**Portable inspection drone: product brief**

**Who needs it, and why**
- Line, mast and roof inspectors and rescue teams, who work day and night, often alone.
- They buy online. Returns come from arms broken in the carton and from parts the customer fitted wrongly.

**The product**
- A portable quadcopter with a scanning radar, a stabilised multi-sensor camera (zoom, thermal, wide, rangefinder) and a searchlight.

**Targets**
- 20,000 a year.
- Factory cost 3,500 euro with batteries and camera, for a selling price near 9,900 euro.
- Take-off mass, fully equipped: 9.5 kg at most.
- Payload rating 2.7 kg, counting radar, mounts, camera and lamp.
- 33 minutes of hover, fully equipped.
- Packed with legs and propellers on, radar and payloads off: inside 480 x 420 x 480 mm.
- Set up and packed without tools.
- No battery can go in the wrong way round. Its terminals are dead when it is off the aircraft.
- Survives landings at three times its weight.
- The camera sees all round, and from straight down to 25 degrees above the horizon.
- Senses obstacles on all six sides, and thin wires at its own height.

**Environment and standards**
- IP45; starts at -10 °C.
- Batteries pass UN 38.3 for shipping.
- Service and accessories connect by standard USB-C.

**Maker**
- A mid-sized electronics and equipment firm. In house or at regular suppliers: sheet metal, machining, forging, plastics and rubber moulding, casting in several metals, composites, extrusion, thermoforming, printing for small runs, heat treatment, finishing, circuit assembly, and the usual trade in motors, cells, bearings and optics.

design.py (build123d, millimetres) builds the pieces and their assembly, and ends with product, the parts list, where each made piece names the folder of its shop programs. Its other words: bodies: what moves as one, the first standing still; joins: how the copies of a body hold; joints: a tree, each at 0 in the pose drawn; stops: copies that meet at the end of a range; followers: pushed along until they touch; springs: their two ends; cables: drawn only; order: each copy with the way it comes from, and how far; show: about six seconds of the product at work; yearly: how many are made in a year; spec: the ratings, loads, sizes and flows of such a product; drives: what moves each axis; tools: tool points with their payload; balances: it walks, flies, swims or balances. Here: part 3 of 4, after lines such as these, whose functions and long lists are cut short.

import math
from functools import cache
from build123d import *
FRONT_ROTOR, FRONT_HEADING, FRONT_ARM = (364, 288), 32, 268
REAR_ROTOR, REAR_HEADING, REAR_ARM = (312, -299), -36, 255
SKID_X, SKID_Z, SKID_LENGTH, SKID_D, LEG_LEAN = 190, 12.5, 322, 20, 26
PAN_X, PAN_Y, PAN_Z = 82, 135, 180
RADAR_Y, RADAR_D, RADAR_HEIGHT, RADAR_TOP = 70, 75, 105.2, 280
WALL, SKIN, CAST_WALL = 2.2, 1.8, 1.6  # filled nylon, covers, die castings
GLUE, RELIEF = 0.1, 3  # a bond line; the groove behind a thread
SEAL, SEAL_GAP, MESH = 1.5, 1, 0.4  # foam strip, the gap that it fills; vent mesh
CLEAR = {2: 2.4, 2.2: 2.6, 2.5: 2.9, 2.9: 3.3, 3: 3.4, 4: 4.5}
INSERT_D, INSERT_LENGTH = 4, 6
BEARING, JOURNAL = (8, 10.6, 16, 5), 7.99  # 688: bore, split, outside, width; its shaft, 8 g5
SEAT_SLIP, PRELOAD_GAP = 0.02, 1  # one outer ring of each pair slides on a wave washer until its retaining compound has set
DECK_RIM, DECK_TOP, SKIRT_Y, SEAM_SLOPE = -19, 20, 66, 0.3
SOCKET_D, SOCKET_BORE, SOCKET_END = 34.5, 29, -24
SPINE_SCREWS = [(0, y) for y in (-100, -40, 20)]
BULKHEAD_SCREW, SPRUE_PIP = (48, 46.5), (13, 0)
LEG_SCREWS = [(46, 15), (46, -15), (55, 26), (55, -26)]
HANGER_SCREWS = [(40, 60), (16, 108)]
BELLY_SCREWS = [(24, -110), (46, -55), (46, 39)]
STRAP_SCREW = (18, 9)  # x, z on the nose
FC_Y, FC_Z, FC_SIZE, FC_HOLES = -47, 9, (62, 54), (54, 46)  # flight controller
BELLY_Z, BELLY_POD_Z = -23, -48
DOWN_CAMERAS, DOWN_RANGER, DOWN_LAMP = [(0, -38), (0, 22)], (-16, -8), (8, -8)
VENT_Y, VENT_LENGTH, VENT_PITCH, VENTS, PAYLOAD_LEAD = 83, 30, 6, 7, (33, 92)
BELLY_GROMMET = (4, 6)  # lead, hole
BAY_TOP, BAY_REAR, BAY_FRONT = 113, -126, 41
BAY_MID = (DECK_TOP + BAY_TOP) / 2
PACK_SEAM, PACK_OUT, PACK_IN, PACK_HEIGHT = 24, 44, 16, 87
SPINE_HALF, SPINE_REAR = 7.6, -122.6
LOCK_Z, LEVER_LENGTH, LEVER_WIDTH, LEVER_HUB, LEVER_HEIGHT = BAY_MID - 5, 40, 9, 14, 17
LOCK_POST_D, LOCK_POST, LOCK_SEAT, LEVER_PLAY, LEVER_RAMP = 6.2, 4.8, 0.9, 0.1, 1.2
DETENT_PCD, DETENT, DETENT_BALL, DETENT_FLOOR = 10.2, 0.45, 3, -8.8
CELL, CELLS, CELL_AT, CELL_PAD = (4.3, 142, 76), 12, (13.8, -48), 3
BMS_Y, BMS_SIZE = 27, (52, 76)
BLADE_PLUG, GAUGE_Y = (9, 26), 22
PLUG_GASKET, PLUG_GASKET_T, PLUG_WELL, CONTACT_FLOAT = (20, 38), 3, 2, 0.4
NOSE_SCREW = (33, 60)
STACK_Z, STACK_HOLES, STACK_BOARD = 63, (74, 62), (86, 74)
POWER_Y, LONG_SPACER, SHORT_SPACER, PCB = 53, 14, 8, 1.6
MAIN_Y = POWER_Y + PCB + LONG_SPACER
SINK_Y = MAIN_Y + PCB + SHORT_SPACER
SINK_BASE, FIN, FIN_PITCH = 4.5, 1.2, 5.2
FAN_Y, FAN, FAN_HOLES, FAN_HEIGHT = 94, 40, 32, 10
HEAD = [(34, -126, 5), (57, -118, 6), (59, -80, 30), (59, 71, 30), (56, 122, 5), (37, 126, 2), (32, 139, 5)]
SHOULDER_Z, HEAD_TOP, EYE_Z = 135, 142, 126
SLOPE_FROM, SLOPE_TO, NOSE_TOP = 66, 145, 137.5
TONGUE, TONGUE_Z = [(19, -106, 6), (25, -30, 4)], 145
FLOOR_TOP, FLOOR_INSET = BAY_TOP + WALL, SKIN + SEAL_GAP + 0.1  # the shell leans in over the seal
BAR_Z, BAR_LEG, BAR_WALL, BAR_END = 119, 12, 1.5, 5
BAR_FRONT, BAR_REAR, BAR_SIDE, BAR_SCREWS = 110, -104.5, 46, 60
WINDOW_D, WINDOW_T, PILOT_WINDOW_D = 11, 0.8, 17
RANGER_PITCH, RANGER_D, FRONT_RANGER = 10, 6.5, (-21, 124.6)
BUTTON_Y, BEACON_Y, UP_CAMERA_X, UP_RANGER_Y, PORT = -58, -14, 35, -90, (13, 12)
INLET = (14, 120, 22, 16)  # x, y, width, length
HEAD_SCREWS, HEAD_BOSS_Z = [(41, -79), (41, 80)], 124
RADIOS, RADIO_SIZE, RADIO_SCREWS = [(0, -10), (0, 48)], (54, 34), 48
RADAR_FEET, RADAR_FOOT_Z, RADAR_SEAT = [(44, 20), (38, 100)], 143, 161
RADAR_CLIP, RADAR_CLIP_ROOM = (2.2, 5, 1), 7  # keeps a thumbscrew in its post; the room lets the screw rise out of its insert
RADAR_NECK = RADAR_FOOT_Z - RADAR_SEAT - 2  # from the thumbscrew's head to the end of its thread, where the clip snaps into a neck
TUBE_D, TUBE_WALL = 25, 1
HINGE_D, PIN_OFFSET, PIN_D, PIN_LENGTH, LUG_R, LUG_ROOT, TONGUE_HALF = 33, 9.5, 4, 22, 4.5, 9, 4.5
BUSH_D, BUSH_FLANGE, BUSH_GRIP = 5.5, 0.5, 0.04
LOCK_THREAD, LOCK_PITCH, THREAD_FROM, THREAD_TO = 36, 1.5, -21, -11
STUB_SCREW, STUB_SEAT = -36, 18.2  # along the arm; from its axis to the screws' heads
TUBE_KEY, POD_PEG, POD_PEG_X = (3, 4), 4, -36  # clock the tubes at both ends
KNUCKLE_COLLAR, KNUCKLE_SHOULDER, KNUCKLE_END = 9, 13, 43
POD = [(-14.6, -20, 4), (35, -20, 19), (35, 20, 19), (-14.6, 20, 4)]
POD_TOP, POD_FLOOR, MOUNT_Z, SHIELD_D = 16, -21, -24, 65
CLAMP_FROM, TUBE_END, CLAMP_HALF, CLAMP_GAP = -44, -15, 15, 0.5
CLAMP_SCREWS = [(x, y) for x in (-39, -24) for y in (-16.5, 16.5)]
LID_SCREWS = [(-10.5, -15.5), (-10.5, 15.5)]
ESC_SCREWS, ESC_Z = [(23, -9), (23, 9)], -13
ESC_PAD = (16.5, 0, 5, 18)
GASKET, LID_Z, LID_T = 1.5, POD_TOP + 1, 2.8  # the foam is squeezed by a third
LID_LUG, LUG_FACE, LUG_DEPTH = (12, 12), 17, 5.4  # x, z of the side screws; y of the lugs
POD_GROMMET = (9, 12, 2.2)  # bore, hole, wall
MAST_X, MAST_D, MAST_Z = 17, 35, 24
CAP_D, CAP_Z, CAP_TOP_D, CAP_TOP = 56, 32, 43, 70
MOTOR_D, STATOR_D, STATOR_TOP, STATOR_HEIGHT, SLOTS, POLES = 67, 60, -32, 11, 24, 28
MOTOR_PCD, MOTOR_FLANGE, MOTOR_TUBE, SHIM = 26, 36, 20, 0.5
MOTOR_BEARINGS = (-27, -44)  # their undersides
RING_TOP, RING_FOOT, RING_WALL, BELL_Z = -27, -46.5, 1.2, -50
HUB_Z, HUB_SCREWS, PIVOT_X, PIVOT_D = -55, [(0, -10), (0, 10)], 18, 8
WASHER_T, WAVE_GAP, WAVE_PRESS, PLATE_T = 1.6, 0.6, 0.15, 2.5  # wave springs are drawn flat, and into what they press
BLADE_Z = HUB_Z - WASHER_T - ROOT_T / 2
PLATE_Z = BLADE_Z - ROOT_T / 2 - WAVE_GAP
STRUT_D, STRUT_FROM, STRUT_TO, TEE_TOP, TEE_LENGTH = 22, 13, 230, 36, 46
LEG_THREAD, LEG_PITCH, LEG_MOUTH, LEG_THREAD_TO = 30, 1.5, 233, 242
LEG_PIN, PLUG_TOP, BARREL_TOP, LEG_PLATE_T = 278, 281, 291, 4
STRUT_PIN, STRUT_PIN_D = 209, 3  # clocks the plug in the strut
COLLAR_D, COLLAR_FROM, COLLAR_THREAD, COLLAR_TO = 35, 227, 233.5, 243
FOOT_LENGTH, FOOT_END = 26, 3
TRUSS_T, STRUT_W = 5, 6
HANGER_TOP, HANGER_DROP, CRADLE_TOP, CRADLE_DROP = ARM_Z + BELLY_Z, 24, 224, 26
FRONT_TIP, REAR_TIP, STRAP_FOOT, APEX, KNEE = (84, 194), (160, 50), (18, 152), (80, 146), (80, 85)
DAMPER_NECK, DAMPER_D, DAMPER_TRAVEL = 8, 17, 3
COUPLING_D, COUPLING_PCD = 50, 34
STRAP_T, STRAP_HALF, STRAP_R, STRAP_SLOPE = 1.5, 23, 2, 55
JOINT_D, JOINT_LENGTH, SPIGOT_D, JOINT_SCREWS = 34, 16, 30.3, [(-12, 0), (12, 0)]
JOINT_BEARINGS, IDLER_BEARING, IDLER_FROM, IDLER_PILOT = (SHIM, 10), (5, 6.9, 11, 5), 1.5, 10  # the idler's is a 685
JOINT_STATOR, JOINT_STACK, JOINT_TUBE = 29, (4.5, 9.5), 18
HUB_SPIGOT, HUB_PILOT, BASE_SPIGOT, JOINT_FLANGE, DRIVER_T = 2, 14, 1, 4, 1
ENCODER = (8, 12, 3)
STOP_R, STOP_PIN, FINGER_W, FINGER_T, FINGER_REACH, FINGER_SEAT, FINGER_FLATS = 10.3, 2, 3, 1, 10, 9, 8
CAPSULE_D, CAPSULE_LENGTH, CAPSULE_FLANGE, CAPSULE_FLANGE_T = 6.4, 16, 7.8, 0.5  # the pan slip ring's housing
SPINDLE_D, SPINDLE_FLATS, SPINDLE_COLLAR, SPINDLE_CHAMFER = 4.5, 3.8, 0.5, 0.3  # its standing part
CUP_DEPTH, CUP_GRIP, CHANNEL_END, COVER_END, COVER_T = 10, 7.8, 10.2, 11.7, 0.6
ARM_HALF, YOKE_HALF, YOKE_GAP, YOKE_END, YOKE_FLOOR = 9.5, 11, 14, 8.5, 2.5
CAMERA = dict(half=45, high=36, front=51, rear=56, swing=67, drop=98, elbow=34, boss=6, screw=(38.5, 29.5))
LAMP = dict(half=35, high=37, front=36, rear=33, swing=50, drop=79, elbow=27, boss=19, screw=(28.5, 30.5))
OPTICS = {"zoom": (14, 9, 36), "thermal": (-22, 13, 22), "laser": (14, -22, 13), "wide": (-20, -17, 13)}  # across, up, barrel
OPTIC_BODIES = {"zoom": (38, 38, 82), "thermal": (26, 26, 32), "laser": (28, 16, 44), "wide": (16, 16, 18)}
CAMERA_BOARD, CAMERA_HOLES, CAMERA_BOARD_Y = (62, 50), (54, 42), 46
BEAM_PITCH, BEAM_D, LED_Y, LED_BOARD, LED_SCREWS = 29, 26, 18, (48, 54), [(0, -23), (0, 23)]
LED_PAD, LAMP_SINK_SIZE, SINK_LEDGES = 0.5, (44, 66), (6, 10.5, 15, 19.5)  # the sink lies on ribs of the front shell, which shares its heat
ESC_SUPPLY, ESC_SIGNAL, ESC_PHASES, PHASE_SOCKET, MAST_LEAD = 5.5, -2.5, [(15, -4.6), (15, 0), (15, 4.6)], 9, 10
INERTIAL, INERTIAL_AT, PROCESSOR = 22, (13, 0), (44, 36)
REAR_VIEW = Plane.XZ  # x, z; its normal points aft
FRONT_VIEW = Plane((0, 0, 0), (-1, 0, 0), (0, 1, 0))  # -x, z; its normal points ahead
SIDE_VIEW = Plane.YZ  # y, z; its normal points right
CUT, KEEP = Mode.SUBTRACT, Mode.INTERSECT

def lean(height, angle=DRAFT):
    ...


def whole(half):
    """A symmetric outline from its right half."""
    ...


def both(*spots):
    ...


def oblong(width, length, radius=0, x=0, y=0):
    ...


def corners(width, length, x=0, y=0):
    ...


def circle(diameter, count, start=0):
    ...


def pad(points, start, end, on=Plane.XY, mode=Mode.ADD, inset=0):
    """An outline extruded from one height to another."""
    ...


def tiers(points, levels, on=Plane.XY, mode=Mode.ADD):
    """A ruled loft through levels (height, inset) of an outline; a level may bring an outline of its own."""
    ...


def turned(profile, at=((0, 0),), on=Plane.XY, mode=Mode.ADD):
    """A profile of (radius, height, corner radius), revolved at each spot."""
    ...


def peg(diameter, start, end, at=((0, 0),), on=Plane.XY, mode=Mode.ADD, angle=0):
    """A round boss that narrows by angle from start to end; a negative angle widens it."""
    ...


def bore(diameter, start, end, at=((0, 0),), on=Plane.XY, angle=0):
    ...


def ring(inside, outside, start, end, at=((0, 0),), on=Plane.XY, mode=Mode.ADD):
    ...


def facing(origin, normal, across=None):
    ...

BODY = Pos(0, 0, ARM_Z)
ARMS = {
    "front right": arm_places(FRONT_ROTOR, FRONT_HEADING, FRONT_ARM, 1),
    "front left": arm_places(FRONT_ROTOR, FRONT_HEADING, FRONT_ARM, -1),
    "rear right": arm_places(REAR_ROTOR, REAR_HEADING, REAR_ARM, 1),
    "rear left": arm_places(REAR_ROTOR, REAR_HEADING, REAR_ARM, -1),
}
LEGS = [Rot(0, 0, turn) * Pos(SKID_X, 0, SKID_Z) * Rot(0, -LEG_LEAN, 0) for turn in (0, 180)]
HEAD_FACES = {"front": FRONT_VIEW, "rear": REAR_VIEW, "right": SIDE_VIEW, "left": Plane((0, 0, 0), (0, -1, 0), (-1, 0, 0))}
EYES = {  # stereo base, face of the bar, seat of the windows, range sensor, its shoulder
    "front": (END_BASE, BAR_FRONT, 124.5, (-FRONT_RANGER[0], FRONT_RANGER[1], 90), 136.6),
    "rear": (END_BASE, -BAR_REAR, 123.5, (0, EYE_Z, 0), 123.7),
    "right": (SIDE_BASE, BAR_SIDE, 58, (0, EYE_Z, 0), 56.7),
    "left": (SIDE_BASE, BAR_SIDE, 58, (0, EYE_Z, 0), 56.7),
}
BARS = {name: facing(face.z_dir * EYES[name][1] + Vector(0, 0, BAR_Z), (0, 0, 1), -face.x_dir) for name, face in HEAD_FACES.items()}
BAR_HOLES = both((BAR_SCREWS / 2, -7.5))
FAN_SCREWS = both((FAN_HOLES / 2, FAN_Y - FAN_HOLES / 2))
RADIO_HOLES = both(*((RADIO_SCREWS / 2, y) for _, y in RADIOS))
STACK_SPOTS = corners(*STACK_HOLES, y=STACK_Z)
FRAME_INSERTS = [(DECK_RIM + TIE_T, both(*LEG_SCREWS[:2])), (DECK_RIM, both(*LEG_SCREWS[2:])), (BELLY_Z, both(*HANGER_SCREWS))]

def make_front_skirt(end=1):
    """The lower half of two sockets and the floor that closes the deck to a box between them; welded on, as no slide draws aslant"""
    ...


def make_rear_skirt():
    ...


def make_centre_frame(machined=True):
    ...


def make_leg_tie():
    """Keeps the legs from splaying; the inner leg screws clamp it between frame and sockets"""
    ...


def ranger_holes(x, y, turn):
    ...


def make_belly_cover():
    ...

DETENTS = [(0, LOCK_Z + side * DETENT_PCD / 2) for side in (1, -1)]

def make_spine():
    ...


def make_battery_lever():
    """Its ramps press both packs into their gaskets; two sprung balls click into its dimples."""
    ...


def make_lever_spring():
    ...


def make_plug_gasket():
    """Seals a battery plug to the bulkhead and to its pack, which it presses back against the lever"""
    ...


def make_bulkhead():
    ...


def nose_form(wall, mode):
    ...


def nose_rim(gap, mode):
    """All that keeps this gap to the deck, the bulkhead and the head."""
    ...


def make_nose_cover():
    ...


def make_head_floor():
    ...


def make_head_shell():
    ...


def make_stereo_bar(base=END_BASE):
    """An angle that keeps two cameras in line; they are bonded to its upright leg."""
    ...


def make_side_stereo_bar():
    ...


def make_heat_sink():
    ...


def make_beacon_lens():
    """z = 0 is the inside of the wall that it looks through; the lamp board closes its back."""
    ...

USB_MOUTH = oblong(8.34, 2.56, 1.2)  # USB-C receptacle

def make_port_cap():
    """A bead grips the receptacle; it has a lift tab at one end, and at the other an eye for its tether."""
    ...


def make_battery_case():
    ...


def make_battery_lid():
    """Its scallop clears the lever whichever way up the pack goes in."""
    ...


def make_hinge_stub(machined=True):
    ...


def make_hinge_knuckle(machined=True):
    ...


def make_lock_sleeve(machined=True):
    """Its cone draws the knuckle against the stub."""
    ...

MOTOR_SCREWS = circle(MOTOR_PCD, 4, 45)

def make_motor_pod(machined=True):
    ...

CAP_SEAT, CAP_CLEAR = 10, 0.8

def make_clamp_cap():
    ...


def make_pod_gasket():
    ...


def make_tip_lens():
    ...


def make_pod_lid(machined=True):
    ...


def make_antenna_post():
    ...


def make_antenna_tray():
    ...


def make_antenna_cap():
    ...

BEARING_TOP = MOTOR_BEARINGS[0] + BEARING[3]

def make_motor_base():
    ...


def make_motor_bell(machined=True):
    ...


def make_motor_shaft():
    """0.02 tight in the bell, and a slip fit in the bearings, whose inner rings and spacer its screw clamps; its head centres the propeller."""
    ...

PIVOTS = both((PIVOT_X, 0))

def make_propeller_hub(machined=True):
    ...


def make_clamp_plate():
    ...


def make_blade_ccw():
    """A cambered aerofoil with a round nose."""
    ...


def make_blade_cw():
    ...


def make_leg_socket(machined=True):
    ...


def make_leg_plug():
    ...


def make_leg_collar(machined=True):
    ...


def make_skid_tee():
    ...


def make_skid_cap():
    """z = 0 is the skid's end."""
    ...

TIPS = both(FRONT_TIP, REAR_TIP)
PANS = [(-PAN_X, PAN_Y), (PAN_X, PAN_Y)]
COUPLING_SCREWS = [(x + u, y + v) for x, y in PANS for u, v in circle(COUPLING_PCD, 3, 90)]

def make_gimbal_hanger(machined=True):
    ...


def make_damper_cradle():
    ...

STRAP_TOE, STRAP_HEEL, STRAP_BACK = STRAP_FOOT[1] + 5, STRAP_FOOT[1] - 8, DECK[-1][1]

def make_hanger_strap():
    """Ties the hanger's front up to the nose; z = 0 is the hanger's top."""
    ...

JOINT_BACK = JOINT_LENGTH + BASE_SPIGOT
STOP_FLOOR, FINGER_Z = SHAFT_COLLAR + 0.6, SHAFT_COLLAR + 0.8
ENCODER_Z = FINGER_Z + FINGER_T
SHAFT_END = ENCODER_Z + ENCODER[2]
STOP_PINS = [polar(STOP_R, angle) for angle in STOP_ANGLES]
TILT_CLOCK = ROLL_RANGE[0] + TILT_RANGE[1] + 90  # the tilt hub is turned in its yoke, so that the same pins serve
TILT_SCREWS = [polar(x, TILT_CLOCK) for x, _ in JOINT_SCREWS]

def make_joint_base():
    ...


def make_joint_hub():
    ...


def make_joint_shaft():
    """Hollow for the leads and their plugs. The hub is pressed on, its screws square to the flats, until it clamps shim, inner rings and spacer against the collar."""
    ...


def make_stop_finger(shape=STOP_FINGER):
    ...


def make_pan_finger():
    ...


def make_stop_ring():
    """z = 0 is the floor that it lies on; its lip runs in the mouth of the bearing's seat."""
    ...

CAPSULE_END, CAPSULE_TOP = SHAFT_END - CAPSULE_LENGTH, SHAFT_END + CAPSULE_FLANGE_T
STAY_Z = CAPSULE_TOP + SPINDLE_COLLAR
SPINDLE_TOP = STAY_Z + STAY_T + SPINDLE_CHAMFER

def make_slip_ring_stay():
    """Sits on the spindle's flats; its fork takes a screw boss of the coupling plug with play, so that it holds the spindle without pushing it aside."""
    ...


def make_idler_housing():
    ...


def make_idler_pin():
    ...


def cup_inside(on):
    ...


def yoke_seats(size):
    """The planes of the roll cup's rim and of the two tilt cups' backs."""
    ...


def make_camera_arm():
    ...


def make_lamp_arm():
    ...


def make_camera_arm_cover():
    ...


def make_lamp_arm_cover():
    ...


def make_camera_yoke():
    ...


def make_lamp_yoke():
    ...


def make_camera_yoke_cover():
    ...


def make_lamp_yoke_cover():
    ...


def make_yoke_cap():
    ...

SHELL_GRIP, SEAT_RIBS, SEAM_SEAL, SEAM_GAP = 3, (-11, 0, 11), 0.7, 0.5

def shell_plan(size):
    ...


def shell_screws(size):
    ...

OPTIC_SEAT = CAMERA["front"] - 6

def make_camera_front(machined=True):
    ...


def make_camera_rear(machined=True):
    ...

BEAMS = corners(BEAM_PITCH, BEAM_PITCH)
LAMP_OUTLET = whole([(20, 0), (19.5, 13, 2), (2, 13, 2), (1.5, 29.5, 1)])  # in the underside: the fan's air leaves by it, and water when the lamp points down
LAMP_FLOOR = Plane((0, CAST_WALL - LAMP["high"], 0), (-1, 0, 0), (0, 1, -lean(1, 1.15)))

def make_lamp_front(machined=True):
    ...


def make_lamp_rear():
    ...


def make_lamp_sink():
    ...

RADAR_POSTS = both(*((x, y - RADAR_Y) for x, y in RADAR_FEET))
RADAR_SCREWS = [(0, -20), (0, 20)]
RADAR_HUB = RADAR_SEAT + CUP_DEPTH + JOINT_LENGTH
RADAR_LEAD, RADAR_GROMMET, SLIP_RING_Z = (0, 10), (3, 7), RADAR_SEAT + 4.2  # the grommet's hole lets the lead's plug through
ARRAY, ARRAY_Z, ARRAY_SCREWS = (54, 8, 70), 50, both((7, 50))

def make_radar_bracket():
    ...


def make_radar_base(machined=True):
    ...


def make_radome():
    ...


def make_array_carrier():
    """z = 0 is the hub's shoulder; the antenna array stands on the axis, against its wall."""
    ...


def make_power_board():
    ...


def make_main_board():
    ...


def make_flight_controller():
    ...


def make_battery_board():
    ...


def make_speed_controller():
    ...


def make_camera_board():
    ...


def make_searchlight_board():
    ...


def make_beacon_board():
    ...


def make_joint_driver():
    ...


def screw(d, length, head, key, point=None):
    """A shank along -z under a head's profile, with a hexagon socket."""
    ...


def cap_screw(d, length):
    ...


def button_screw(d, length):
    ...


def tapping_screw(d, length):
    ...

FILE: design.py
def thumb_screw(d, length):
    """Its fluted head is turned by hand; a clip snaps into the neck behind its thread."""
    with BuildPart() as part:
        add(screw(d, length, [(5, 0), (5, 5.4), (4.4, 6)], 2.5))
        bore(1.6, 0, 6, circle(10.6, 12))
        ring(RADAR_CLIP[0], d + 1, RADAR_NECK, RADAR_NECK + RADAR_CLIP[2], mode=CUT)
    return part.part


@cache
def sleeve(inside, outside, length):
    """Washers, bearing rings, inserts, ring magnets and tubes."""
    with BuildPart() as part:
        ring(inside, outside, 0, length)
    return part.part


@cache
def disc(diameter, thickness):
    with BuildPart() as part:
        peg(diameter, 0, thickness)
    return part.part


@cache
def slab(width, length, height, radius=0):
    with BuildPart() as part:
        pad(oblong(width, length, radius), 0, height)
    return part.part


def dowel(d, length):
    with BuildPart() as part:
        turned([(0, 0), (d / 2 - 0.4, 0), (d / 2, 0.4), (d / 2, length - 0.4), (d / 2 - 0.4, length), (0, length)])
    return part.part


def ball(diameter):
    with BuildPart() as part:
        Sphere(diameter / 2)
    return part.part


def o_ring(inside, cord):
    with BuildPart() as part:
        Torus((inside + cord) / 2, cord / 2)
    return part.part


def hex_spacer(length):
    with BuildPart() as part:
        pad(circle(6.3, 6), 0, length)
        peg(3, 0, -5)
        bore(3, length, length - 6)
    return part.part


def grommet(lead, hole, wall):
    rim = hole / 2 + 0.8
    with BuildPart() as eye:
        turned([(lead / 2, -0.8), (rim, -0.8), (rim, 0), (hole / 2, 0), (hole / 2, wall), (rim, wall), (rim, wall + 0.8), (lead / 2, wall + 0.8)])
    return eye.part


def hinge_bush():
    """Its sprung wall grips the pin: a pair holds 1.2 N m, and an arm's weight asks 1.1 N m at most."""
    with BuildPart() as part:
        ring(PIN_D + 0.2, 8.8, 0, BUSH_FLANGE)
        ring(PIN_D - BUSH_GRIP, BUSH_D, -4, 0)
    return part.part


def notched_tube(diameter, length):
    inside = diameter / 2 - TUBE_WALL
    turned([(inside + 0.3, 0), (diameter / 2, 0), (diameter / 2, length), (inside + 0.5, length), (inside, length - 0.5), (inside, 0.3)])
    pad(oblong(TUBE_KEY[0] + 0.05, 4, 0, 0, diameter / 2), 0, TUBE_KEY[1] + 0.5, mode=CUT)


def arm_tube(length):
    """One hole takes the right pod's peg, the other the left pod's."""
    with BuildPart() as tube:
        notched_tube(TUBE_D, length + TUBE_END - KNUCKLE_SHOULDER)
        for arm in ARMS.values():
            if arm["length"] == length:
                bore(POD_PEG, -TUBE_D / 4, -TUBE_D, [(POD_PEG_X, 0)], Plane(Pos(0, 0, -KNUCKLE_SHOULDER) * arm["hinge"].inverse() * arm["pod"]))
    return tube.part


def leg_strut():
    with BuildPart() as tube:
        notched_tube(STRUT_D, STRUT_TO - STRUT_FROM)
        bore(STRUT_PIN_D, -STRUT_D, STRUT_D, [(0, STRUT_PIN - STRUT_FROM)], REAR_VIEW)
    return tube.part


# ---- Foam strip and vent mesh
def nose_seal():
    with BuildPart() as strip:
        nose_form(0, Mode.ADD)
        nose_form(SKIN, CUT)
        nose_rim(SEAL_GAP - SEAL, KEEP)
        nose_rim(SEAL_GAP, CUT)
    return strip.part


def head_seal():
    with BuildPart() as strip:
        pad(whole(HEAD), BAY_TOP, FLOOR_TOP, inset=FLOOR_INSET - SEAL)
        pad(whole(HEAD), BAY_TOP, FLOOR_TOP, mode=CUT, inset=FLOOR_INSET)
    return strip.part


def camera_seal():
    """Half of the seam, from the tilt joint to the idler."""
    with BuildPart() as strip:
        pad(shell_plan(CAMERA), SEAM_GAP - SEAM_SEAL, SEAM_GAP)
        pad(shell_plan(CAMERA), -1, 1, mode=CUT, inset=CAST_WALL)
        split(bisect_by=FRONT_VIEW.offset((JOINT_D + GLUE) / 2))
    return strip.part


def outlet_mesh():
    with BuildPart() as mesh:
        pad(LAMP_OUTLET, 0, MESH, inset=-1.5)
    return mesh.part


def lamp_pad():
    with BuildPart() as part:
        pad(oblong(LAMP_SINK_SIZE[0], LED_BOARD[1]), 0, LED_PAD)
        bore(CLEAR[3], 0, LED_PAD, LED_SCREWS)
    return part.part


# ---- Bought units
def stator(inside, outside, bottom, top, slots, heads):
    """A laminated stack with a coil on each tooth."""
    root, tip = max(outside * 0.32, inside / 2 + 1.2), outside / 2 - outside / 30
    with BuildPart() as part:
        with BuildSketch(Plane.XY.offset(bottom)):
            Circle(outside / 2)
            with PolarLocations(outside / 2, slots, 180 / slots):
                Rectangle(outside - 2 * root, outside / 40, mode=CUT)
            Circle(inside / 2, mode=CUT)
        extrude(amount=top - bottom)
        with BuildSketch(Plane.XY.offset(bottom - heads)):
            with PolarLocations((root + tip) / 2, slots):
                Rectangle(tip - root, 4.2 * root / slots)
        extrude(amount=top - bottom + 2 * heads)
    return part.part


def magnet_ring(outside, inside, bottom, top, magnets, poles):
    """A steel ring with its magnets bonded in."""
    wall = outside / 2 - RING_WALL
    with BuildPart() as part:
        ring(2 * wall, outside, bottom, top)
        with BuildSketch(Plane.XY.offset(magnets[0])):
            with PolarLocations((inside / 2 + wall + 0.1) / 2, poles):
                Rectangle(wall + 0.1 - inside / 2, 2.5 * inside / poles)
        extrude(amount=magnets[1] - magnets[0])
    return part.part


def cell_pack():
    thick, length, height = CELL
    with BuildPart() as part:
        with GridLocations(thick, 0, CELLS, 1):
            Box(thick - 0.3, length, height)
        Box(thick * CELLS, length - 3, height - 3)
    return part.part


SIGNAL_PINS = both((2, 0))  # data, and the power button's line


def battery_socket():
    """z = 0 is its mouth; its sprung contacts follow the plug's blades and pins further than the rails' play."""
    with BuildPart() as part:
        pad(oblong(*BLADE_PLUG, 1), BMS_Y + PCB - BAY_FRONT, 0)
        with GridLocations(0, 6, 1, 4):
            Box(5 + 2 * CONTACT_FLOAT, 1.1 + 2 * CONTACT_FLOAT, 15, mode=CUT)
        bore(1 + 2 * CONTACT_FLOAT, 0, -7.5, SIGNAL_PINS)
    return part.part


def battery_plug():
    with BuildPart() as part:
        pad(oblong(*BLADE_PLUG, 1), 0.2, POWER_Y - BAY_FRONT)
        with GridLocations(0, 6, 1, 4):
            Box(5, 1.1, 14)
        peg(1, 0.2, -5, SIGNAL_PINS)
    return part.part


def phase_socket():
    """Three 2 mm bullet contacts; the plug's shroud fits over the cut corners one way only."""
    (x, y), *_ = ESC_PHASES
    with BuildPart() as part:
        peg(2.6, 0, 2, ESC_PHASES)
        pad([(x + 2.4, y - 2.4), (x + 2.4, 2.4 - y), (x - 1, 2.4 - y), (x - 2.4, 1 - y), (x - 2.4, y - 1), (x - 1, y - 2.4)], 2, PHASE_SOCKET)
        bore(2, PHASE_SOCKET, 3, ESC_PHASES)
    return part.part


def optical_module(width, height, length, barrel, reach):
    """A camera or rangefinder: its body behind z = 0, its barrel and glass ahead."""
    with BuildPart() as part:
        pad(oblong(width, height, 1.5), -length, 0)
        turned([(0, 0), (barrel / 2, 0), (barrel / 2, reach), (barrel * 0.42, reach), (barrel * 0.3, reach - 1.2), (0, reach - 0.6)])
    return part.part


def range_sensor():
    with BuildPart() as part:
        pad(oblong(17, 8.5, 1.5), -5, 0)
        peg(RANGER_D, 0, 1.7, ranger_holes(0, 0, 0))
    return part.part


def fan(size, height, holes):
    with BuildPart() as part:
        pad(oblong(size, size, 3), 0, height)
        ring(size * 0.45, size - 2, 0, height, mode=CUT)
        with Locations((0, 0, height / 2)), PolarLocations(size * 0.34, 7):
            Box(size * 0.28, 0.8, height * 0.8, rotation=(35, 0, 0))
        bore(size / 12, 0, height, corners(holes, holes))
    return part.part


def radio_module():
    with BuildPart() as part:
        pad(oblong(*RADIO_SIZE, 2), 0, PCB)
        pad(oblong(RADIO_SIZE[0] - 14, RADIO_SIZE[1] - 4, 1), PCB, 7)
        bore(CLEAR[2.2], 0, PCB, both((RADIO_SCREWS / 2, 0)))
    return part.part


def push_button(diameter, depth):
    with BuildPart() as part:
        r = diameter / 2
        turned([(0, -depth), (r, -depth), (r, 0), (r * 1.2, 0), (r * 1.1, 0.7), (r * 0.85, 0.7), (r * 0.8, 0.3), (r * 0.7, 0.6), (0, 0.6)])
    return part.part


def usb_socket():
    with BuildPart() as part:
        pad(oblong(12, 6, 2.4), -SKIN, 0)
        pad(oblong(15, 9, 2), -9, -SKIN)
        pad(USB_MOUTH, -6.2, 0, mode=CUT)
        pad(oblong(6.69, 0.7), -6.2, -1.2)  # USB-C tongue
    return part.part


def usb_plug():
    with BuildPart() as part:
        tiers(oblong(14, 9, 3), [(0, 0), (7, 0.1), (8, 1)])
        pad(oblong(8.25, 2.4, 1.15), -6, 0)  # USB-C plug
        pad(oblong(6.83, 1.3), -6, -0.8, mode=CUT)
    return part.part


DAMPER_GAP = HANGER_TOP - HANGER_DROP - TRUSS_T - (CRADLE_TOP - CRADLE_DROP)


def damper():
    neck, ball, top = DAMPER_NECK / 2, DAMPER_D / 2, DAMPER_GAP
    with BuildPart() as part:
        lower = [(2.5, -TRUSS_T - 2), (neck, -TRUSS_T - 2), (neck + 1.2, -TRUSS_T), (neck, -TRUSS_T), (neck, 0), (neck + 2, 0), (neck + 1, 3), (ball, 7.5, 4)]
        turned([*lower, *((r, top - z, *rest) for r, z, *rest in reversed(lower)), (2.5, top - 4), (ball - 2, top / 2, 3), (2.5, 4)])
    return part.part


TETHER = DAMPER_GAP + 2 * (TRUSS_T + 2) + DAMPER_TRAVEL


def tether_pin():
    """Catches the cradle if a damper tears or pulls out; z = 0 is the damper's top."""
    with BuildPart() as part:
        turned([(0, 1.2), (6, 1.2), (6, 0), (2.55, 0), (2.55, -6), (2, -7), (2, -TETHER), (1.6, -TETHER), (1.6, -TETHER - 1.2), (2, -TETHER - 1.2), (1.4, -TETHER - 3), (0, -TETHER - 3)])
    return part.part


COUPLING_SEAT = Plane((0, 0, JOINT_LENGTH), (1, 0, 0), (0, 0, -1))
COUPLING_TOP = CRADLE_TOP - TRUSS_T - PAN_Z


def coupling_plug():
    with BuildPart() as part:
        peg(38, JOINT_LENGTH, JOINT_LENGTH + CUP_DEPTH)
        cup_inside(COUPLING_SEAT)
        bore(6, JOINT_LENGTH, COUPLING_TOP)
    return part.part


def coupling_socket():
    mouth = JOINT_LENGTH + 5
    with BuildPart() as part:
        turned([(19, mouth), (COUPLING_D / 2 - 1, mouth), (COUPLING_D / 2, mouth + 1), (COUPLING_D / 2, mouth + 10), (21, mouth + 12), (21, COUPLING_TOP), (3, COUPLING_TOP),
                (3, JOINT_LENGTH + CUP_DEPTH), (19, JOINT_LENGTH + CUP_DEPTH)])
        bore(3, mouth, mouth + 12, circle(COUPLING_D + 1.6, 18, 10))
        bore(3, COUPLING_TOP, COUPLING_TOP - 7, circle(COUPLING_PCD, 3, 90))
    return part.part


def slip_ring_capsule():
    r = CAPSULE_D / 2
    with BuildPart() as part:
        turned([(0, CAPSULE_END), (r - 0.5, CAPSULE_END), (r, CAPSULE_END + 0.5), (r, SHAFT_END), (0, SHAFT_END)])
        peg(CAPSULE_FLANGE, SHAFT_END, CAPSULE_TOP)
    return part.part


def slip_ring_spindle():
    with BuildPart() as part:
        peg(SPINDLE_D, CAPSULE_TOP, SPINDLE_TOP)
        for x, _ in both((SPINDLE_FLATS / 2 + 1, 0)):
            pad(oblong(2, SPINDLE_D, 0, x), STAY_Z, SPINDLE_TOP, mode=CUT)
        chamfer(part.faces().sort_by(Axis.Z)[-1].edges(), SPINDLE_CHAMFER)
    return part.part


def collimator():
    with BuildPart() as part:
        turned([(0, -11.5), (4, -11.5), (10, -6, 12), (12.4, -1), (BEAM_D / 2 + 0.4, -1), (BEAM_D / 2 + 0.4, 0), (BEAM_D / 2, 0), (BEAM_D / 2, CAST_WALL), (0, CAST_WALL)])
    return part.part


def radar_array():
    with BuildPart() as part:
        with Locations((0, 0, ARRAY_Z)):
            Box(*ARRAY)
        with Locations(FRONT_VIEW.offset(ARRAY[1] / 2)), Locations((0, ARRAY_Z)), GridLocations(11, 10, 4, 6):
            Box(5, 4, 0.4)
        bore(2, -ARRAY[1] / 2, 1, ARRAY_SCREWS, FRONT_VIEW)
    return part.part


# ---- Places
FLIP = Rot(180, 0, 0)


def at(places, z=0, spots=((0, 0),), turn=Location()):
    """Each spot at height z, in each of the places."""
    return [place * Pos(x, y, z) * turn for place in (places if isinstance(places, list) else [places]) for x, y in spots]


def each(piece, *places):
    return [place * piece for some in places for place in some]


FRONT, REAR = BODY * FRONT_VIEW.location, BODY * REAR_VIEW.location
HINGES, PODS = [arm["hinge"] for arm in ARMS.values()], [arm["pod"] for arm in ARMS.values()]
PINS = at(HINGES, 0, [(0, PIN_OFFSET)], SIDE_VIEW.location)
STUB_SCREWS = [hinge * Pos(side * STUB_SEAT, 0, STUB_SCREW) * Rot(0, 90 * side, 0) for hinge in HINGES for side in (1, -1)]
ROTOR_TURNS = (-15, 49, 53, -19)
ROTORS = [pod * Rot(0, 0, turn) for pod, turn in zip(PODS, ROTOR_TURNS)]
ROOTS = {sense: [rotor * Rot(0, 0, turn) * Pos(PIVOT_X, 0, BLADE_Z) for rotor, arm in zip(ROTORS, ARMS.values()) if arm["sense"] == sense for turn in (0, 180)] for sense in (1, -1)}
LUG_SCREWS = [pod * Pos(LID_LUG[0], side * (POD[2][1] + lean(POD_TOP - LID_LUG[1], 0.8)), LID_LUG[1]) * Rot(-90 * side, 0, 0) for pod in PODS for side in (1, -1)]
MASTS = at(PODS, 0, [(MAST_X, 0)])
PACKS = [BODY * Pos(side * PACK_SEAM, 0, BAY_MID) * Rot(0, turn, 0) for side, turn in ((1, 0), (-1, 180))]
PACK_FRONTS, PACK_SIDES = at(PACKS, turn=FRONT_VIEW.location), at(PACKS, turn=SIDE_VIEW.location)
CELL_FACES = [CELL_AT[0] + side * CELL[0] * CELLS / 2 for side in (-1, 1)]
LOCK = REAR * Pos(0, LOCK_Z, -SPINE_REAR)
SPRING_SEATS, BALLS = (at(REAR, z - SPINE_REAR, DETENTS) for z in (DETENT_FLOOR, LOCK_SEAT + DETENT - DETENT_BALL / 2))
STACK = FRONT * Pos(0, STACK_Z, 0)
CONTROLLER = BODY * Pos(0, FC_Y, FC_Z) * FLIP
FACES = {name: BODY * face.location for name, face in HEAD_FACES.items()}
EYE_BODY, EYE_SOCKET = 6, 5.5
SIDE_EYES = [place for name, (base, bar, *_) in EYES.items() for place in at(FACES[name], bar + EYE_BODY, both((base / 2, EYE_Z)))]
SIDE_WINDOWS = [place for name, (base, _, seat, *_) in EYES.items() for place in at(FACES[name], seat, both((base / 2, EYE_Z)))]
UP_EYES, DOWN_EYES = at(BODY, HEAD_TOP, both((UP_CAMERA_X, BEACON_Y))), at(BODY, BELLY_POD_Z, DOWN_CAMERAS, FLIP)
RANGERS = [*(FACES[name] * Pos(x, z, shoulder) * Rot(0, 0, turn) for name, (*_, (x, z, turn), shoulder) in EYES.items()),
           BODY * Pos(0, UP_RANGER_Y, TONGUE_Z - SKIN), BODY * Pos(*DOWN_RANGER, BELLY_POD_Z + SKIN) * FLIP * Rot(0, 0, 90)]
BEACONS = [BODY * Pos(0, BEACON_Y, HEAD_TOP - SKIN), BODY * Pos(*DOWN_LAMP, BELLY_POD_Z + SKIN) * Rot(0, 180, 0)]
NOSE_CEILING = BODY * facing((0, SLOPE_FROM, HEAD_TOP - SKIN), (0, HEAD_TOP - NOSE_TOP, SLOPE_TO - SLOPE_FROM), (1, 0, 0))
BAR_PLACES = [BODY * place for place in BARS.values()]
SKID_ENDS = [leg * view.location * Pos(0, 0, SKID_LENGTH / 2 - FOOT_END) for leg in LEGS for view in (FRONT_VIEW, REAR_VIEW)]
TETHERS = at(Location(), HANGER_TOP - HANGER_DROP + 2, TIPS)
RADAR = BODY * Pos(0, RADAR_Y, 0)
SCANNER = RADAR * Pos(0, 0, RADAR_HUB)

PAYLOADS = (CAMERA, LAMP)
PAN_PLACES = [Pos(x, y, PAN_Z) for x, y in PANS]
CENTRES = [pan * Pos(0, 0, -size["drop"]) for pan, size in zip(PAN_PLACES, PAYLOADS)]
ROLLS, TILT_CUPS, IDLER_CUPS = ([centre * yoke_seats(size)[k].location for centre, size in zip(CENTRES, PAYLOADS)] for k in range(3))
TILTS, IDLERS = at(TILT_CUPS, -HUB_SPIGOT, turn=FLIP), at(IDLER_CUPS, -HUB_SPIGOT, turn=FLIP)
HUBS = [*PAN_PLACES, *ROLLS, *at(TILTS, turn=Rot(0, 0, -TILT_CLOCK)), SCANNER * FLIP * Rot(0, 0, 90)]  # joints 1 to 7
BASES = [*PAN_PLACES, *at(ROLLS, turn=Rot(0, 0, 90)), *TILTS, SCANNER * Rot(0, 180, 0)]
NOSES, TAILS = at(CENTRES, turn=FRONT_VIEW.location), at(CENTRES, turn=REAR_VIEW.location)
SPINDLES = at(PAN_PLACES, turn=Rot(0, 0, 90))
ARM_SIDES = at(PAN_PLACES, turn=SIDE_VIEW.offset(ARM_HALF).location)
YOKE_TOPS = [[centre * Pos(0, 0, YOKE_HALF), centre * Pos(0, 0, YOKE_HALF + COVER_T) * Rot(0, 180, 0)] for centre in CENTRES]
OPTIC = {name: NOSES[0] * Pos(x, y, OPTIC_SEAT) for name, (x, y, _) in OPTICS.items()}
PANE = {name: NOSES[0] * Pos(x, y, CAMERA["front"] - 1) for name, (x, y, _) in OPTICS.items()}
MOTOR_RACES = [pod * Pos(0, 0, z) for pod in PODS for z in MOTOR_BEARINGS]
JOINT_RACES = [base * Pos(0, 0, z) for base in BASES for z in JOINT_BEARINGS]


if __name__ == "__main__":
    assembly = Compound(children=[
        BODY * make_centre_frame(),  # Centre frame-1
        BODY * make_front_skirt(),  # Front skirt-1
        BODY * make_rear_skirt(),  # Rear skirt-1
        *each(sleeve(3, INSERT_D, -INSERT_LENGTH), *(at(BODY, *row, FLIP) for row in FRAME_INSERTS),
              at(FRONT, POWER_Y, STACK_SPOTS), at(BODY, RADAR_FOOT_Z, both(*RADAR_FEET))),  # Insert
        BODY * make_spine(),  # Spine-1
        BODY * make_bulkhead(),  # Bulkhead-1
        *each(tapping_screw(2.9, 9.5), at(BODY, DECK_TOP - WALL, SPINE_SCREWS + both(BULKHEAD_SCREW), FLIP), at(BODY, FLOOR_TOP, SPINE_SCREWS + both(BULKHEAD_SCREW))),  # Frame screw
        LOCK * Pos(0, 0, LOCK_SEAT) * make_battery_lever(),  # Battery lever-1
        *each(make_lever_spring(), SPRING_SEATS),  # Lever spring
        *each(ball(DETENT_BALL), BALLS),  # Lever ball
        LOCK * Pos(0, 0, LOCK_POST) * sleeve(4.3, 9, 0.8),  # Lever washer-1
        LOCK * Pos(0, 0, LOCK_POST + 0.8) * tapping_screw(2.9, 9.5),  # Lever screw-1
        CONTROLLER * make_flight_controller(),  # Flight controller-1
        CONTROLLER * Pos(*INERTIAL_AT, PCB) * slab(INERTIAL, INERTIAL, 12, 2),  # Inertial unit-1
        *each(tapping_screw(2.2, 6.5), at(CONTROLLER, PCB, corners(*FC_HOLES))),  # Controller screw
        STACK * Pos(0, 0, POWER_Y) * make_power_board(),  # Power board-1
        *each(battery_plug(), at(PACK_FRONTS, BAY_FRONT)),  # Battery plug
        *each(make_plug_gasket(), at(PACK_FRONTS, BAY_FRONT + PLUG_WELL - PLUG_GASKET_T)),  # Plug gasket
        *each(hex_spacer(LONG_SPACER), at(FRONT, POWER_Y + PCB, STACK_SPOTS)),  # Long spacer
        STACK * Pos(0, 0, MAIN_Y) * make_main_board(),  # Main board-1
        STACK * Pos(0, 0, MAIN_Y + PCB) * slab(*PROCESSOR, 7.2, 1),  # Vision processor-1
        STACK * Pos(0, 0, SINK_Y - 1) * slab(38, 30, 1),  # Processor pad-1
        *each(hex_spacer(SHORT_SPACER), at(FRONT, MAIN_Y + PCB, STACK_SPOTS)),  # Short spacer
        BODY * Pos(0, SINK_Y, STACK_Z) * make_heat_sink(),  # Heat sink-1
        *each(cap_screw(3, 8), at(FRONT, SINK_Y + SINK_BASE, STACK_SPOTS)),  # Sink screw
        BODY * make_nose_cover(),  # Nose cover-1
        BODY * nose_seal(),  # Nose seal-1
        *each(cap_screw(3, 6), at(FRONT, SINK_Y + SINK_BASE + SKIN, both(NOSE_SCREW))),  # Nose screw
        BODY * make_head_floor(),  # Head floor-1
        BODY * head_seal(),  # Head seal-1
        BODY * Pos(0, FAN_Y, BAY_TOP - FAN_HEIGHT) * fan(FAN, FAN_HEIGHT, FAN_HOLES),  # Fan-1
        *each(tapping_screw(2.9, 16), at(BODY, BAY_TOP - FAN_HEIGHT, FAN_SCREWS, FLIP)),  # Fan screw
        BODY * Pos(*RADIOS[0], BAR_Z) * radio_module(),  # Satellite receiver-1
        BODY * Pos(*RADIOS[1], BAR_Z) * radio_module(),  # Link radio-1
        *each(make_stereo_bar(), BAR_PLACES[:2]),  # Stereo bar
        *each(make_side_stereo_bar(), BAR_PLACES[2:]),  # Side stereo bar
        *each(tapping_screw(2.2, 6), at(BAR_PLACES, BAR_WALL, BAR_HOLES), at(BODY, BAR_Z + PCB, RADIO_HOLES)),  # Sensor screw
        *each(optical_module(10, 10, EYE_BODY, 8, 4), SIDE_EYES, at(UP_EYES + DOWN_EYES, -EYE_SOCKET)),  # Vision camera
        *each(disc(WINDOW_D, WINDOW_T), SIDE_WINDOWS, at(UP_EYES + DOWN_EYES, -WINDOW_T)),  # Vision window
        *each(range_sensor(), RANGERS),  # Range sensor
        FRONT * Pos(0, EYE_Z - 1, BAR_FRONT + 16) * optical_module(14, 14, 16, 13, 10),  # Pilot camera-1
        FRONT * Pos(0, EYE_Z - 1, 139) * disc(PILOT_WINDOW_D, WINDOW_T),  # Pilot window-1
        BODY * make_head_shell(),  # Head shell-1
        BODY * Pos(0, BUTTON_Y, TONGUE_Z) * push_button(16, 14),  # Power button-1
        *each(usb_socket(), at(BODY, HEAD_TOP, both(PORT))),  # Port socket
        BODY * Pos(-PORT[0], PORT[1], HEAD_TOP) * make_port_cap(),  # Port cap-1
        *each(slab(INLET[2] + 3, INLET[3] + 3, MESH, 3), at(NOSE_CEILING, -MESH, both((INLET[0], INLET[1] - SLOPE_FROM)))),  # Air filter
        *each(make_beacon_lens(), BEACONS),  # Beacon lens
        *each(make_beacon_board(), at(BEACONS, -2.5 - DRIVER_T)),  # Beacon board
        BODY * make_belly_cover(),  # Belly cover-1
        BODY * Pos(0, VENT_Y, BELLY_Z + SKIN) * slab(VENT_PITCH * VENTS + 2, VENT_LENGTH + 4, MESH, 3),  # Belly filter-1
        *each(grommet(*BELLY_GROMMET, SKIN), at(BODY, BELLY_Z, both(PAYLOAD_LEAD))),  # Belly grommet

        *each(tapping_screw(2.9, 9.5), at(BODY, HEAD_BOSS_Z + SKIN, both(*HEAD_SCREWS)), at(BODY, 4 - SKIN, both(*BELLY_SCREWS), FLIP)),  # Cover screw

        *each(make_battery_case(), PACKS),  # Battery case
        *each(make_battery_lid(), PACKS),  # Battery lid
        *each(cell_pack(), at(PACKS, 0, [CELL_AT])),  # Cell pack
        *each(slab(130, 68, 0.4), at(PACK_SIDES, CELL_FACES[1], [(CELL_AT[1], 0)])),  # Heater foil
        *each(slab(130, 68, CELL_PAD), at(PACK_SIDES, PACK_OUT - SKIN - CELL_PAD, [(CELL_AT[1], 0)]), at(PACK_SIDES, SKIN - PACK_IN, [(CELL_AT[1], 0)])),  # Cell pad
        *each(make_battery_board(), at(PACK_FRONTS, BMS_Y, [(-CELL_AT[0], 0)])),  # Battery board
        *each(battery_socket(), at(PACK_FRONTS, BAY_FRONT)),  # Battery socket
        *each(push_button(7, 2.2), at(PACK_SIDES, PACK_OUT, [(GAUGE_Y, 0)])),  # Gauge button

        *each(make_hinge_stub(), HINGES),  # Hinge stub
        *each(button_screw(4, 8), STUB_SCREWS),  # Stub screw
        *each(o_ring(33, 2), at(HINGES, SOCKET_END + 1.2)),  # Sleeve O-ring
        *each(make_hinge_knuckle(), HINGES),  # Hinge knuckle
        *each(hinge_bush(), [pin * turn * Pos(0, 0, TONGUE_HALF) for pin in PINS for turn in (Location(), FLIP)]),  # Hinge bush
        *each(dowel(PIN_D, PIN_LENGTH), at(PINS, -PIN_LENGTH / 2)),  # Hinge pin
        *each(make_lock_sleeve(), HINGES),  # Lock sleeve
        *each(arm_tube(FRONT_ARM), at(HINGES[:2], KNUCKLE_SHOULDER)),  # Front arm tube
        *each(arm_tube(REAR_ARM), at(HINGES[2:], KNUCKLE_SHOULDER)),  # Rear arm tube
        *each(make_motor_pod(), PODS),  # Motor pod
        *each(grommet(*POD_GROMMET), at(PODS, 0, [(TUBE_END + 0.2, 0)], SIDE_VIEW.location)),  # Pod grommet
        *each(make_clamp_cap(), PODS),  # Clamp cap
        *each(cap_screw(3, 16), at(PODS, CAP_SEAT, CLAMP_SCREWS)),  # Clamp screw
        *each(slab(*ESC_PAD[2:], 2), at(PODS, ESC_Z - 2, [ESC_PAD[:2]])),  # Controller pad
        *each(make_speed_controller(), at(PODS, ESC_Z)),  # Speed controller
        *each(phase_socket(), at(PODS, ESC_Z + PCB)),  # Phase socket
        *each(cap_screw(2, 6), at(PODS, ESC_Z + PCB, ESC_SCREWS), at(TAILS[0], CAMERA_BOARD_Y - PCB, corners(*CAMERA_HOLES), FLIP)),  # Board screw
        *each(make_tip_lens(), PODS),  # Tip lens
        *each(make_pod_gasket(), at(PODS, POD_TOP)),  # Pod gasket
        *each(make_pod_lid(), PODS),  # Pod lid
        *each(button_screw(2.5, 8), at(PODS, LID_Z + LID_T, LID_SCREWS)),  # Lid screw
        *each(tapping_screw(2.2, 8), LUG_SCREWS),  # Lug screw
        *each(slab(3, 16, 56), at(MASTS[:2], MAST_Z + 2.5)),  # Link antenna
        *each(make_antenna_post(), MASTS[:2]),  # Antenna post
        *each(make_antenna_tray(), MASTS[2:]),  # Antenna tray
        *each(disc(38, 24), at(MASTS[2:], CAP_Z - 0.5)),  # Satellite antenna
        *each(make_antenna_cap(), MASTS[2:]),  # Antenna cap

        *each(make_motor_base(), PODS),  # Motor base
        *each(cap_screw(3, 8), at(PODS, POD_FLOOR, MOTOR_SCREWS)),  # Motor screw
        *each(sleeve(*BEARING[1:]), MOTOR_RACES),  # Motor bearing outer
        *each(sleeve(*BEARING[:2], BEARING[3]), MOTOR_RACES),  # Motor bearing inner
        *each(sleeve(8.05, 10, MOTOR_BEARINGS[0] - MOTOR_BEARINGS[1] - BEARING[3]), at(ROTORS, MOTOR_BEARINGS[1] + BEARING[3])),  # Motor spacer
        *each(sleeve(13, 15.8, PRELOAD_GAP + WAVE_PRESS), at(PODS, MOTOR_BEARINGS[0], turn=FLIP), at(BASES, JOINT_BEARINGS[0] + BEARING[3])),  # Bearing spring
        *each(stator(MOTOR_TUBE, STATOR_D, STATOR_TOP - STATOR_HEIGHT, STATOR_TOP, SLOTS, 2.5), PODS),  # Motor stator
        *each(magnet_ring(MOTOR_D, STATOR_D + 0.8, RING_FOOT, RING_TOP, (STATOR_TOP - STATOR_HEIGHT, STATOR_TOP), POLES), ROTORS),  # Motor rotor
        *each(make_motor_bell(), ROTORS),  # Motor bell
        *each(make_motor_shaft(), ROTORS),  # Motor shaft
        *each(sleeve(8, 10, SHIM), at(ROTORS, BEARING_TOP), HUBS),  # Shaft shim
        *each(sleeve(4.3, 9, 0.8), at(ROTORS, BEARING_TOP + SHIM)),  # Shaft washer
        *each(button_screw(4, 8), at(ROTORS, BEARING_TOP + SHIM + 0.8)),  # Shaft screw
        *each(make_propeller_hub(), ROTORS),  # Propeller hub
        *each(button_screw(3, 8), at(ROTORS, HUB_Z + 2, HUB_SCREWS, FLIP)),  # Hub screw
        *each(sleeve(8.4, 16, WASHER_T), at(ROTORS, HUB_Z - WASHER_T, PIVOTS)),  # Blade washer
        *each(make_blade_ccw(), ROOTS[1]),  # Blade CCW
        *each(make_blade_cw(), ROOTS[-1]),  # Blade CW
        *each(sleeve(8.4, 16, WAVE_GAP + WAVE_PRESS), at(ROTORS, PLATE_Z, PIVOTS)),  # Blade spring
        *each(make_clamp_plate(), at(ROTORS, PLATE_Z - PLATE_T)),  # Clamp plate
        *each(button_screw(4, 10), at(ROTORS, PLATE_Z - PLATE_T, PIVOTS, FLIP)),  # Pivot bolt

        *each(make_leg_tie(), at(BODY, DECK_RIM, [(0, y) for _, y in LEG_SCREWS[:2]])),  # Leg tie
        *each(make_leg_socket(), LEGS),  # Leg socket
        *each(cap_screw(3, 10), at(BODY, DECK_RIM - LEG_PLATE_T, both(*LEG_SCREWS), FLIP)),  # Leg screw
        *each(dowel(PIN_D, 26), at(LEGS, LEG_PIN, [(0, 13)], REAR_VIEW.location)),  # Leg pin
        *each(make_leg_plug(), LEGS),  # Leg plug
        *each(make_leg_collar(), LEGS),  # Leg collar
        *each(leg_strut(), at(LEGS, STRUT_FROM)),  # Leg strut
        *each(dowel(STRUT_PIN_D, STRUT_D), at(LEGS, STRUT_PIN, [(0, STRUT_D / 2)], REAR_VIEW.location)),  # Strut pin
        *each(make_skid_tee(), LEGS),  # Skid tee
        *each(sleeve(SKID_D - 2 * TUBE_WALL, SKID_D, 2 * FOOT_END - SKID_LENGTH), SKID_ENDS[::2]),  # Skid
        *each(make_skid_cap(), SKID_ENDS),  # Skid cap

        Location() * make_gimbal_hanger(),  # Gimbal hanger-1
        *each(cap_screw(3, 10), at(Location(), HANGER_TOP - TRUSS_T, both(*HANGER_SCREWS), FLIP), at(Location(), CRADLE_TOP, COUPLING_SCREWS)),  # Bracket screw
        Pos(0, 0, HANGER_TOP) * make_hanger_strap(),  # Hanger strap-1
        *each(button_screw(3, 6), at(Location(), HANGER_TOP + STRAP_T, both(STRAP_FOOT))),  # Strap foot screw
        *each(tapping_screw(2.9, 9.5), at(FRONT, STRAP_BACK + STRAP_T, both(STRAP_SCREW))),  # Strap head screw
        *each(damper(), at(Location(), CRADLE_TOP - CRADLE_DROP, TIPS)),  # Damper
        Location() * make_damper_cradle(),  # Damper cradle-1
        *each(tether_pin(), TETHERS),  # Tether pin
        *each(sleeve(3.2, 12, -1.2), at(TETHERS, -TETHER)),  # Tether clip
        *each(coupling_socket(), PAN_PLACES),  # Coupling socket
        *each(coupling_plug(), PAN_PLACES),  # Coupling plug

        *each(make_joint_base(), BASES),  # Joint base
        *each(sleeve(*BEARING[1:]), JOINT_RACES),  # Joint bearing outer
        *each(sleeve(*BEARING[:2], BEARING[3]), JOINT_RACES),  # Joint bearing inner
        *each(sleeve(8.05, 10, JOINT_BEARINGS[1] - JOINT_BEARINGS[0] - BEARING[3]), at(HUBS, JOINT_BEARINGS[0] + BEARING[3])),  # Joint spacer
        *each(dowel(STOP_PIN, 6), at(BASES[:2], JOINT_BACK - 6.1, STOP_PINS[:1]), at(BASES[2:6], JOINT_BACK - 6.1, STOP_PINS)),  # Stop pin
        *each(make_stop_ring(), at(BASES[:2], STOP_FLOOR)),  # Stop ring
        *each(make_pan_finger(), at(HUBS[:2], FINGER_Z)),  # Pan finger
        *each(make_stop_finger(), at(HUBS[2:6], FINGER_Z)),  # Stop finger
        *each(stator(JOINT_TUBE, JOINT_STATOR, *JOINT_STACK, 12, 1), BASES),  # Joint stator
        *each(magnet_ring(JOINT_D, JOINT_STATOR + 0.6, 1.5, 11.6, JOINT_STACK, 14), HUBS),  # Joint rotor
        *each(make_joint_hub(), HUBS),  # Joint hub
        *each(make_joint_shaft(), HUBS),  # Joint shaft
        *each(sleeve(*ENCODER), at(HUBS, ENCODER_Z)),  # Encoder magnet
        *each(make_joint_driver(), at(BASES, JOINT_BACK)),  # Joint driver
        *each(slip_ring_capsule(), PAN_PLACES),  # Pan slip ring brushes
        *each(slip_ring_spindle(), SPINDLES),  # Pan slip ring tracks
        *each(make_slip_ring_stay(), at(SPINDLES, STAY_Z)),  # Slip ring stay
        *each(cap_screw(2, 10), at(BASES[:4] + BASES[6:], JOINT_LENGTH + CUP_GRIP, JOINT_SCREWS), at(HUBS[:4] + HUBS[6:], -CUP_GRIP, JOINT_SCREWS, FLIP)),  # Cup screw
        *each(cap_screw(2, 6), at(TILTS, JOINT_BACK + DRIVER_T, JOINT_SCREWS), at(TILT_CUPS, YOKE_FLOOR, TILT_SCREWS)),  # Tilt screw
        *each(make_idler_housing(), IDLERS),  # Idler housing
        *each(sleeve(*IDLER_BEARING[1:]), at(IDLERS, IDLER_FROM)),  # Idler bearing outer
        *each(sleeve(*IDLER_BEARING[:2], IDLER_BEARING[3]), at(IDLERS, IDLER_FROM)),  # Idler bearing inner
        *each(make_idler_pin(), IDLERS),  # Idler pin
        *each(make_yoke_cap(), at(TILT_CUPS + IDLER_CUPS, YOKE_END)),  # Yoke cap
        *each(cap_screw(2.5, 8), *(at(tail, SHELL_GRIP, shell_screws(size)) for tail, size in zip(TAILS, PAYLOADS))),  # Shell screw

        PAN_PLACES[0] * make_camera_arm(),  # Camera arm-1
        ARM_SIDES[0] * make_camera_arm_cover(),  # Camera arm cover-1
        CENTRES[0] * make_camera_yoke(),  # Camera yoke-1
        *each(make_camera_yoke_cover(), YOKE_TOPS[0]),  # Camera yoke cover
        NOSES[0] * make_camera_front(),  # Camera front-1
        TAILS[0] * make_camera_rear(),  # Camera rear-1
        *each(camera_seal(), [TAILS[0], TAILS[0] * Rot(0, 0, 180)]),  # Camera seal
        TAILS[0] * Pos(0, 0, CAMERA_BOARD_Y) * FLIP * make_camera_board(),  # Camera board-1
        OPTIC["zoom"] * optical_module(*OPTIC_BODIES["zoom"], OPTICS["zoom"][2], 4.5),  # Zoom camera-1
        OPTIC["thermal"] * optical_module(*OPTIC_BODIES["thermal"], OPTICS["thermal"][2], 4.5),  # Thermal camera-1
        OPTIC["laser"] * optical_module(*OPTIC_BODIES["laser"], OPTICS["laser"][2], 4.5),  # Rangefinder-1
        OPTIC["wide"] * optical_module(*OPTIC_BODIES["wide"], OPTICS["wide"][2], 4.5),  # Wide camera-1
        PANE["zoom"] * disc(OPTICS["zoom"][2] + 2, WINDOW_T),  # Zoom window-1
        PANE["thermal"] * disc(OPTICS["thermal"][2] + 2, WINDOW_T),  # Thermal window-1
        *each(disc(OPTICS["wide"][2] + 2, WINDOW_T), [PANE["laser"], PANE["wide"]]),  # Small window

        PAN_PLACES[1] * make_lamp_arm(),  # Lamp arm-1
        ARM_SIDES[1] * make_lamp_arm_cover(),  # Lamp arm cover-1
        CENTRES[1] * make_lamp_yoke(),  # Lamp yoke-1
        *each(make_lamp_yoke_cover(), YOKE_TOPS[1]),  # Lamp yoke cover
        NOSES[1] * make_lamp_front(),  # Lamp front-1
        TAILS[1] * make_lamp_rear(),  # Lamp rear-1
        *each(collimator(), at(NOSES[1], LAMP["front"] - CAST_WALL, BEAMS)),  # Collimator
        NOSES[1] * Pos(0, 0, LED_Y) * make_searchlight_board(),  # Searchlight board-1
        NOSES[1] * Pos(0, 0, LED_Y - LED_PAD) * lamp_pad(),  # Lamp pad-1
        CENTRES[1] * Pos(0, LED_Y - LED_PAD, 0) * Rot(0, 0, 180) * make_lamp_sink(),  # Lamp sink-1
        *each(cap_screw(2.5, 12), at(NOSES[1], LED_Y - LED_PAD - SINK_BASE, LED_SCREWS, FLIP)),  # Lamp screw
        NOSES[1] * LAMP_FLOOR.location * outlet_mesh(),  # Lamp outlet filter-1
        TAILS[1] * Pos(0, 0, LAMP["rear"] - CAST_WALL - MESH) * slab(30, 30, MESH, 3),  # Lamp inlet filter-1
        TAILS[1] * Pos(0, 0, LAMP["rear"] - CAST_WALL - MESH - 7) * fan(30, 7, 24),  # Lamp fan-1

        RADAR * make_radar_bracket(),  # Radar bracket-1
        *each(thumb_screw(3, 25), at(RADAR, RADAR_SEAT + 2, RADAR_POSTS)),  # Radar screw
        *each(sleeve(*RADAR_CLIP), at(RADAR, RADAR_FOOT_Z, RADAR_POSTS)),  # Radar clip
        RADAR * make_radar_base(),  # Radar base-1
        *each(button_screw(3, 10), at(RADAR, RADAR_SEAT - TRUSS_T, RADAR_SCREWS, FLIP)),  # Radar base screw
        RADAR * Pos(*RADAR_LEAD, RADAR_SEAT) * grommet(*RADAR_GROMMET, 2),  # Radar grommet-1
        RADAR * Pos(0, 0, RADAR_SEAT + 2) * disc(10, SLIP_RING_Z - RADAR_SEAT - 2),  # Slip ring brushes-1
        RADAR * Pos(0, 0, SLIP_RING_Z) * disc(8, RADAR_HUB - SHAFT_END - SLIP_RING_Z),  # Slip ring tracks-1
        SCANNER * make_array_carrier(),  # Array carrier-1
        SCANNER * radar_array(),  # Radar array-1
        *each(cap_screw(2, 6), at(SCANNER * REAR_VIEW.location, ARRAY[1] / 2 + 2.6, ARRAY_SCREWS)),  # Array screw
        RADAR * make_radome(),  # Radome-1
        BODY * Pos(*PORT, HEAD_TOP) * usb_plug(),  # Radar plug-1
    ])


# ---- The product
GREY, BLACK, PAINT, BLACK_PAINT, ANODISED = "#45474b plastic", "#1d1e20 plastic", "#3d3f43 paint", "#202124 paint", "#202124 anodised aluminium"
NYLON, CASTING, BAR, SHEET = "PA6-GF30", "aluminium A380", "aluminium 6061-T6", "aluminium 5052-H32"


def made(material, finish, *names, **more):
    return {name: {"folder": name.lower().replace(" ", "_"), "material": material, "finish": finish, **more} for name in names}


def standard(size, *names):
    return {name: {"bought": size} for name in names}


def unit(name, what, finish, material, grams, **more):
    return {name: {"bought": what, "finish": finish, "material": material, "grams": grams, **more}}


def thread(male, d, pitch, start, end):
    return {"male": male, "d": d, "pitch": pitch, "from": list(start), "to": list(end)}


def spacer_threads(length):
    return [thread(True, 3, 0.5, (0, 0, 0), (0, 0, -5)), thread(False, 3, 0.5, (0, 0, length), (0, 0, length - 6))]


ROTOR_MOTOR = "frameless outrunner motor 6011, 24 slots 28 poles, 130 rpm/V, 52.8 V 900 W"
JOINT_MOTOR = "frameless gimbal motor 2905, 12 slots 14 poles, 17 V 8 W"
COUPLING = "gimbal twist-lock coupling 50 with contacts, 17 V 5 A"
SLIP_RING = "pancake slip ring, 4 ways 1 A"
PAN_SLIP_RING = "miniature capsule slip ring 6.4 x 16, 12 ways 1 A, 48 V, gold on gold, rated for USB 2.0, with leads"
PIECES = {
    **made(NYLON, GREY, "Centre frame", "Front skirt", "Rear skirt", "Spine", "Bulkhead", "Head floor"),
    **made(NYLON, BLACK, "Battery lever", "Skid tee", "Array carrier"),
    **made(NYLON, BLACK, "Blade CCW", "Blade CW"),
    **made(NYLON, BLACK, "Lock sleeve", threads=[thread(False, LOCK_THREAD, LOCK_PITCH, (0, 0, THREAD_FROM), (0, 0, THREAD_TO))]),
    **made(NYLON, BLACK, "Leg collar", threads=[thread(False, LEG_THREAD, LEG_PITCH, (0, 0, COLLAR_TO), (0, 0, COLLAR_THREAD))]),
    **made("PC-ABS", GREY, "Belly cover", "Nose cover", "Head shell", "Yoke cap"),
    **made("PC-ABS V0", "#4d4f53 plastic", "Battery case", "Battery lid"),
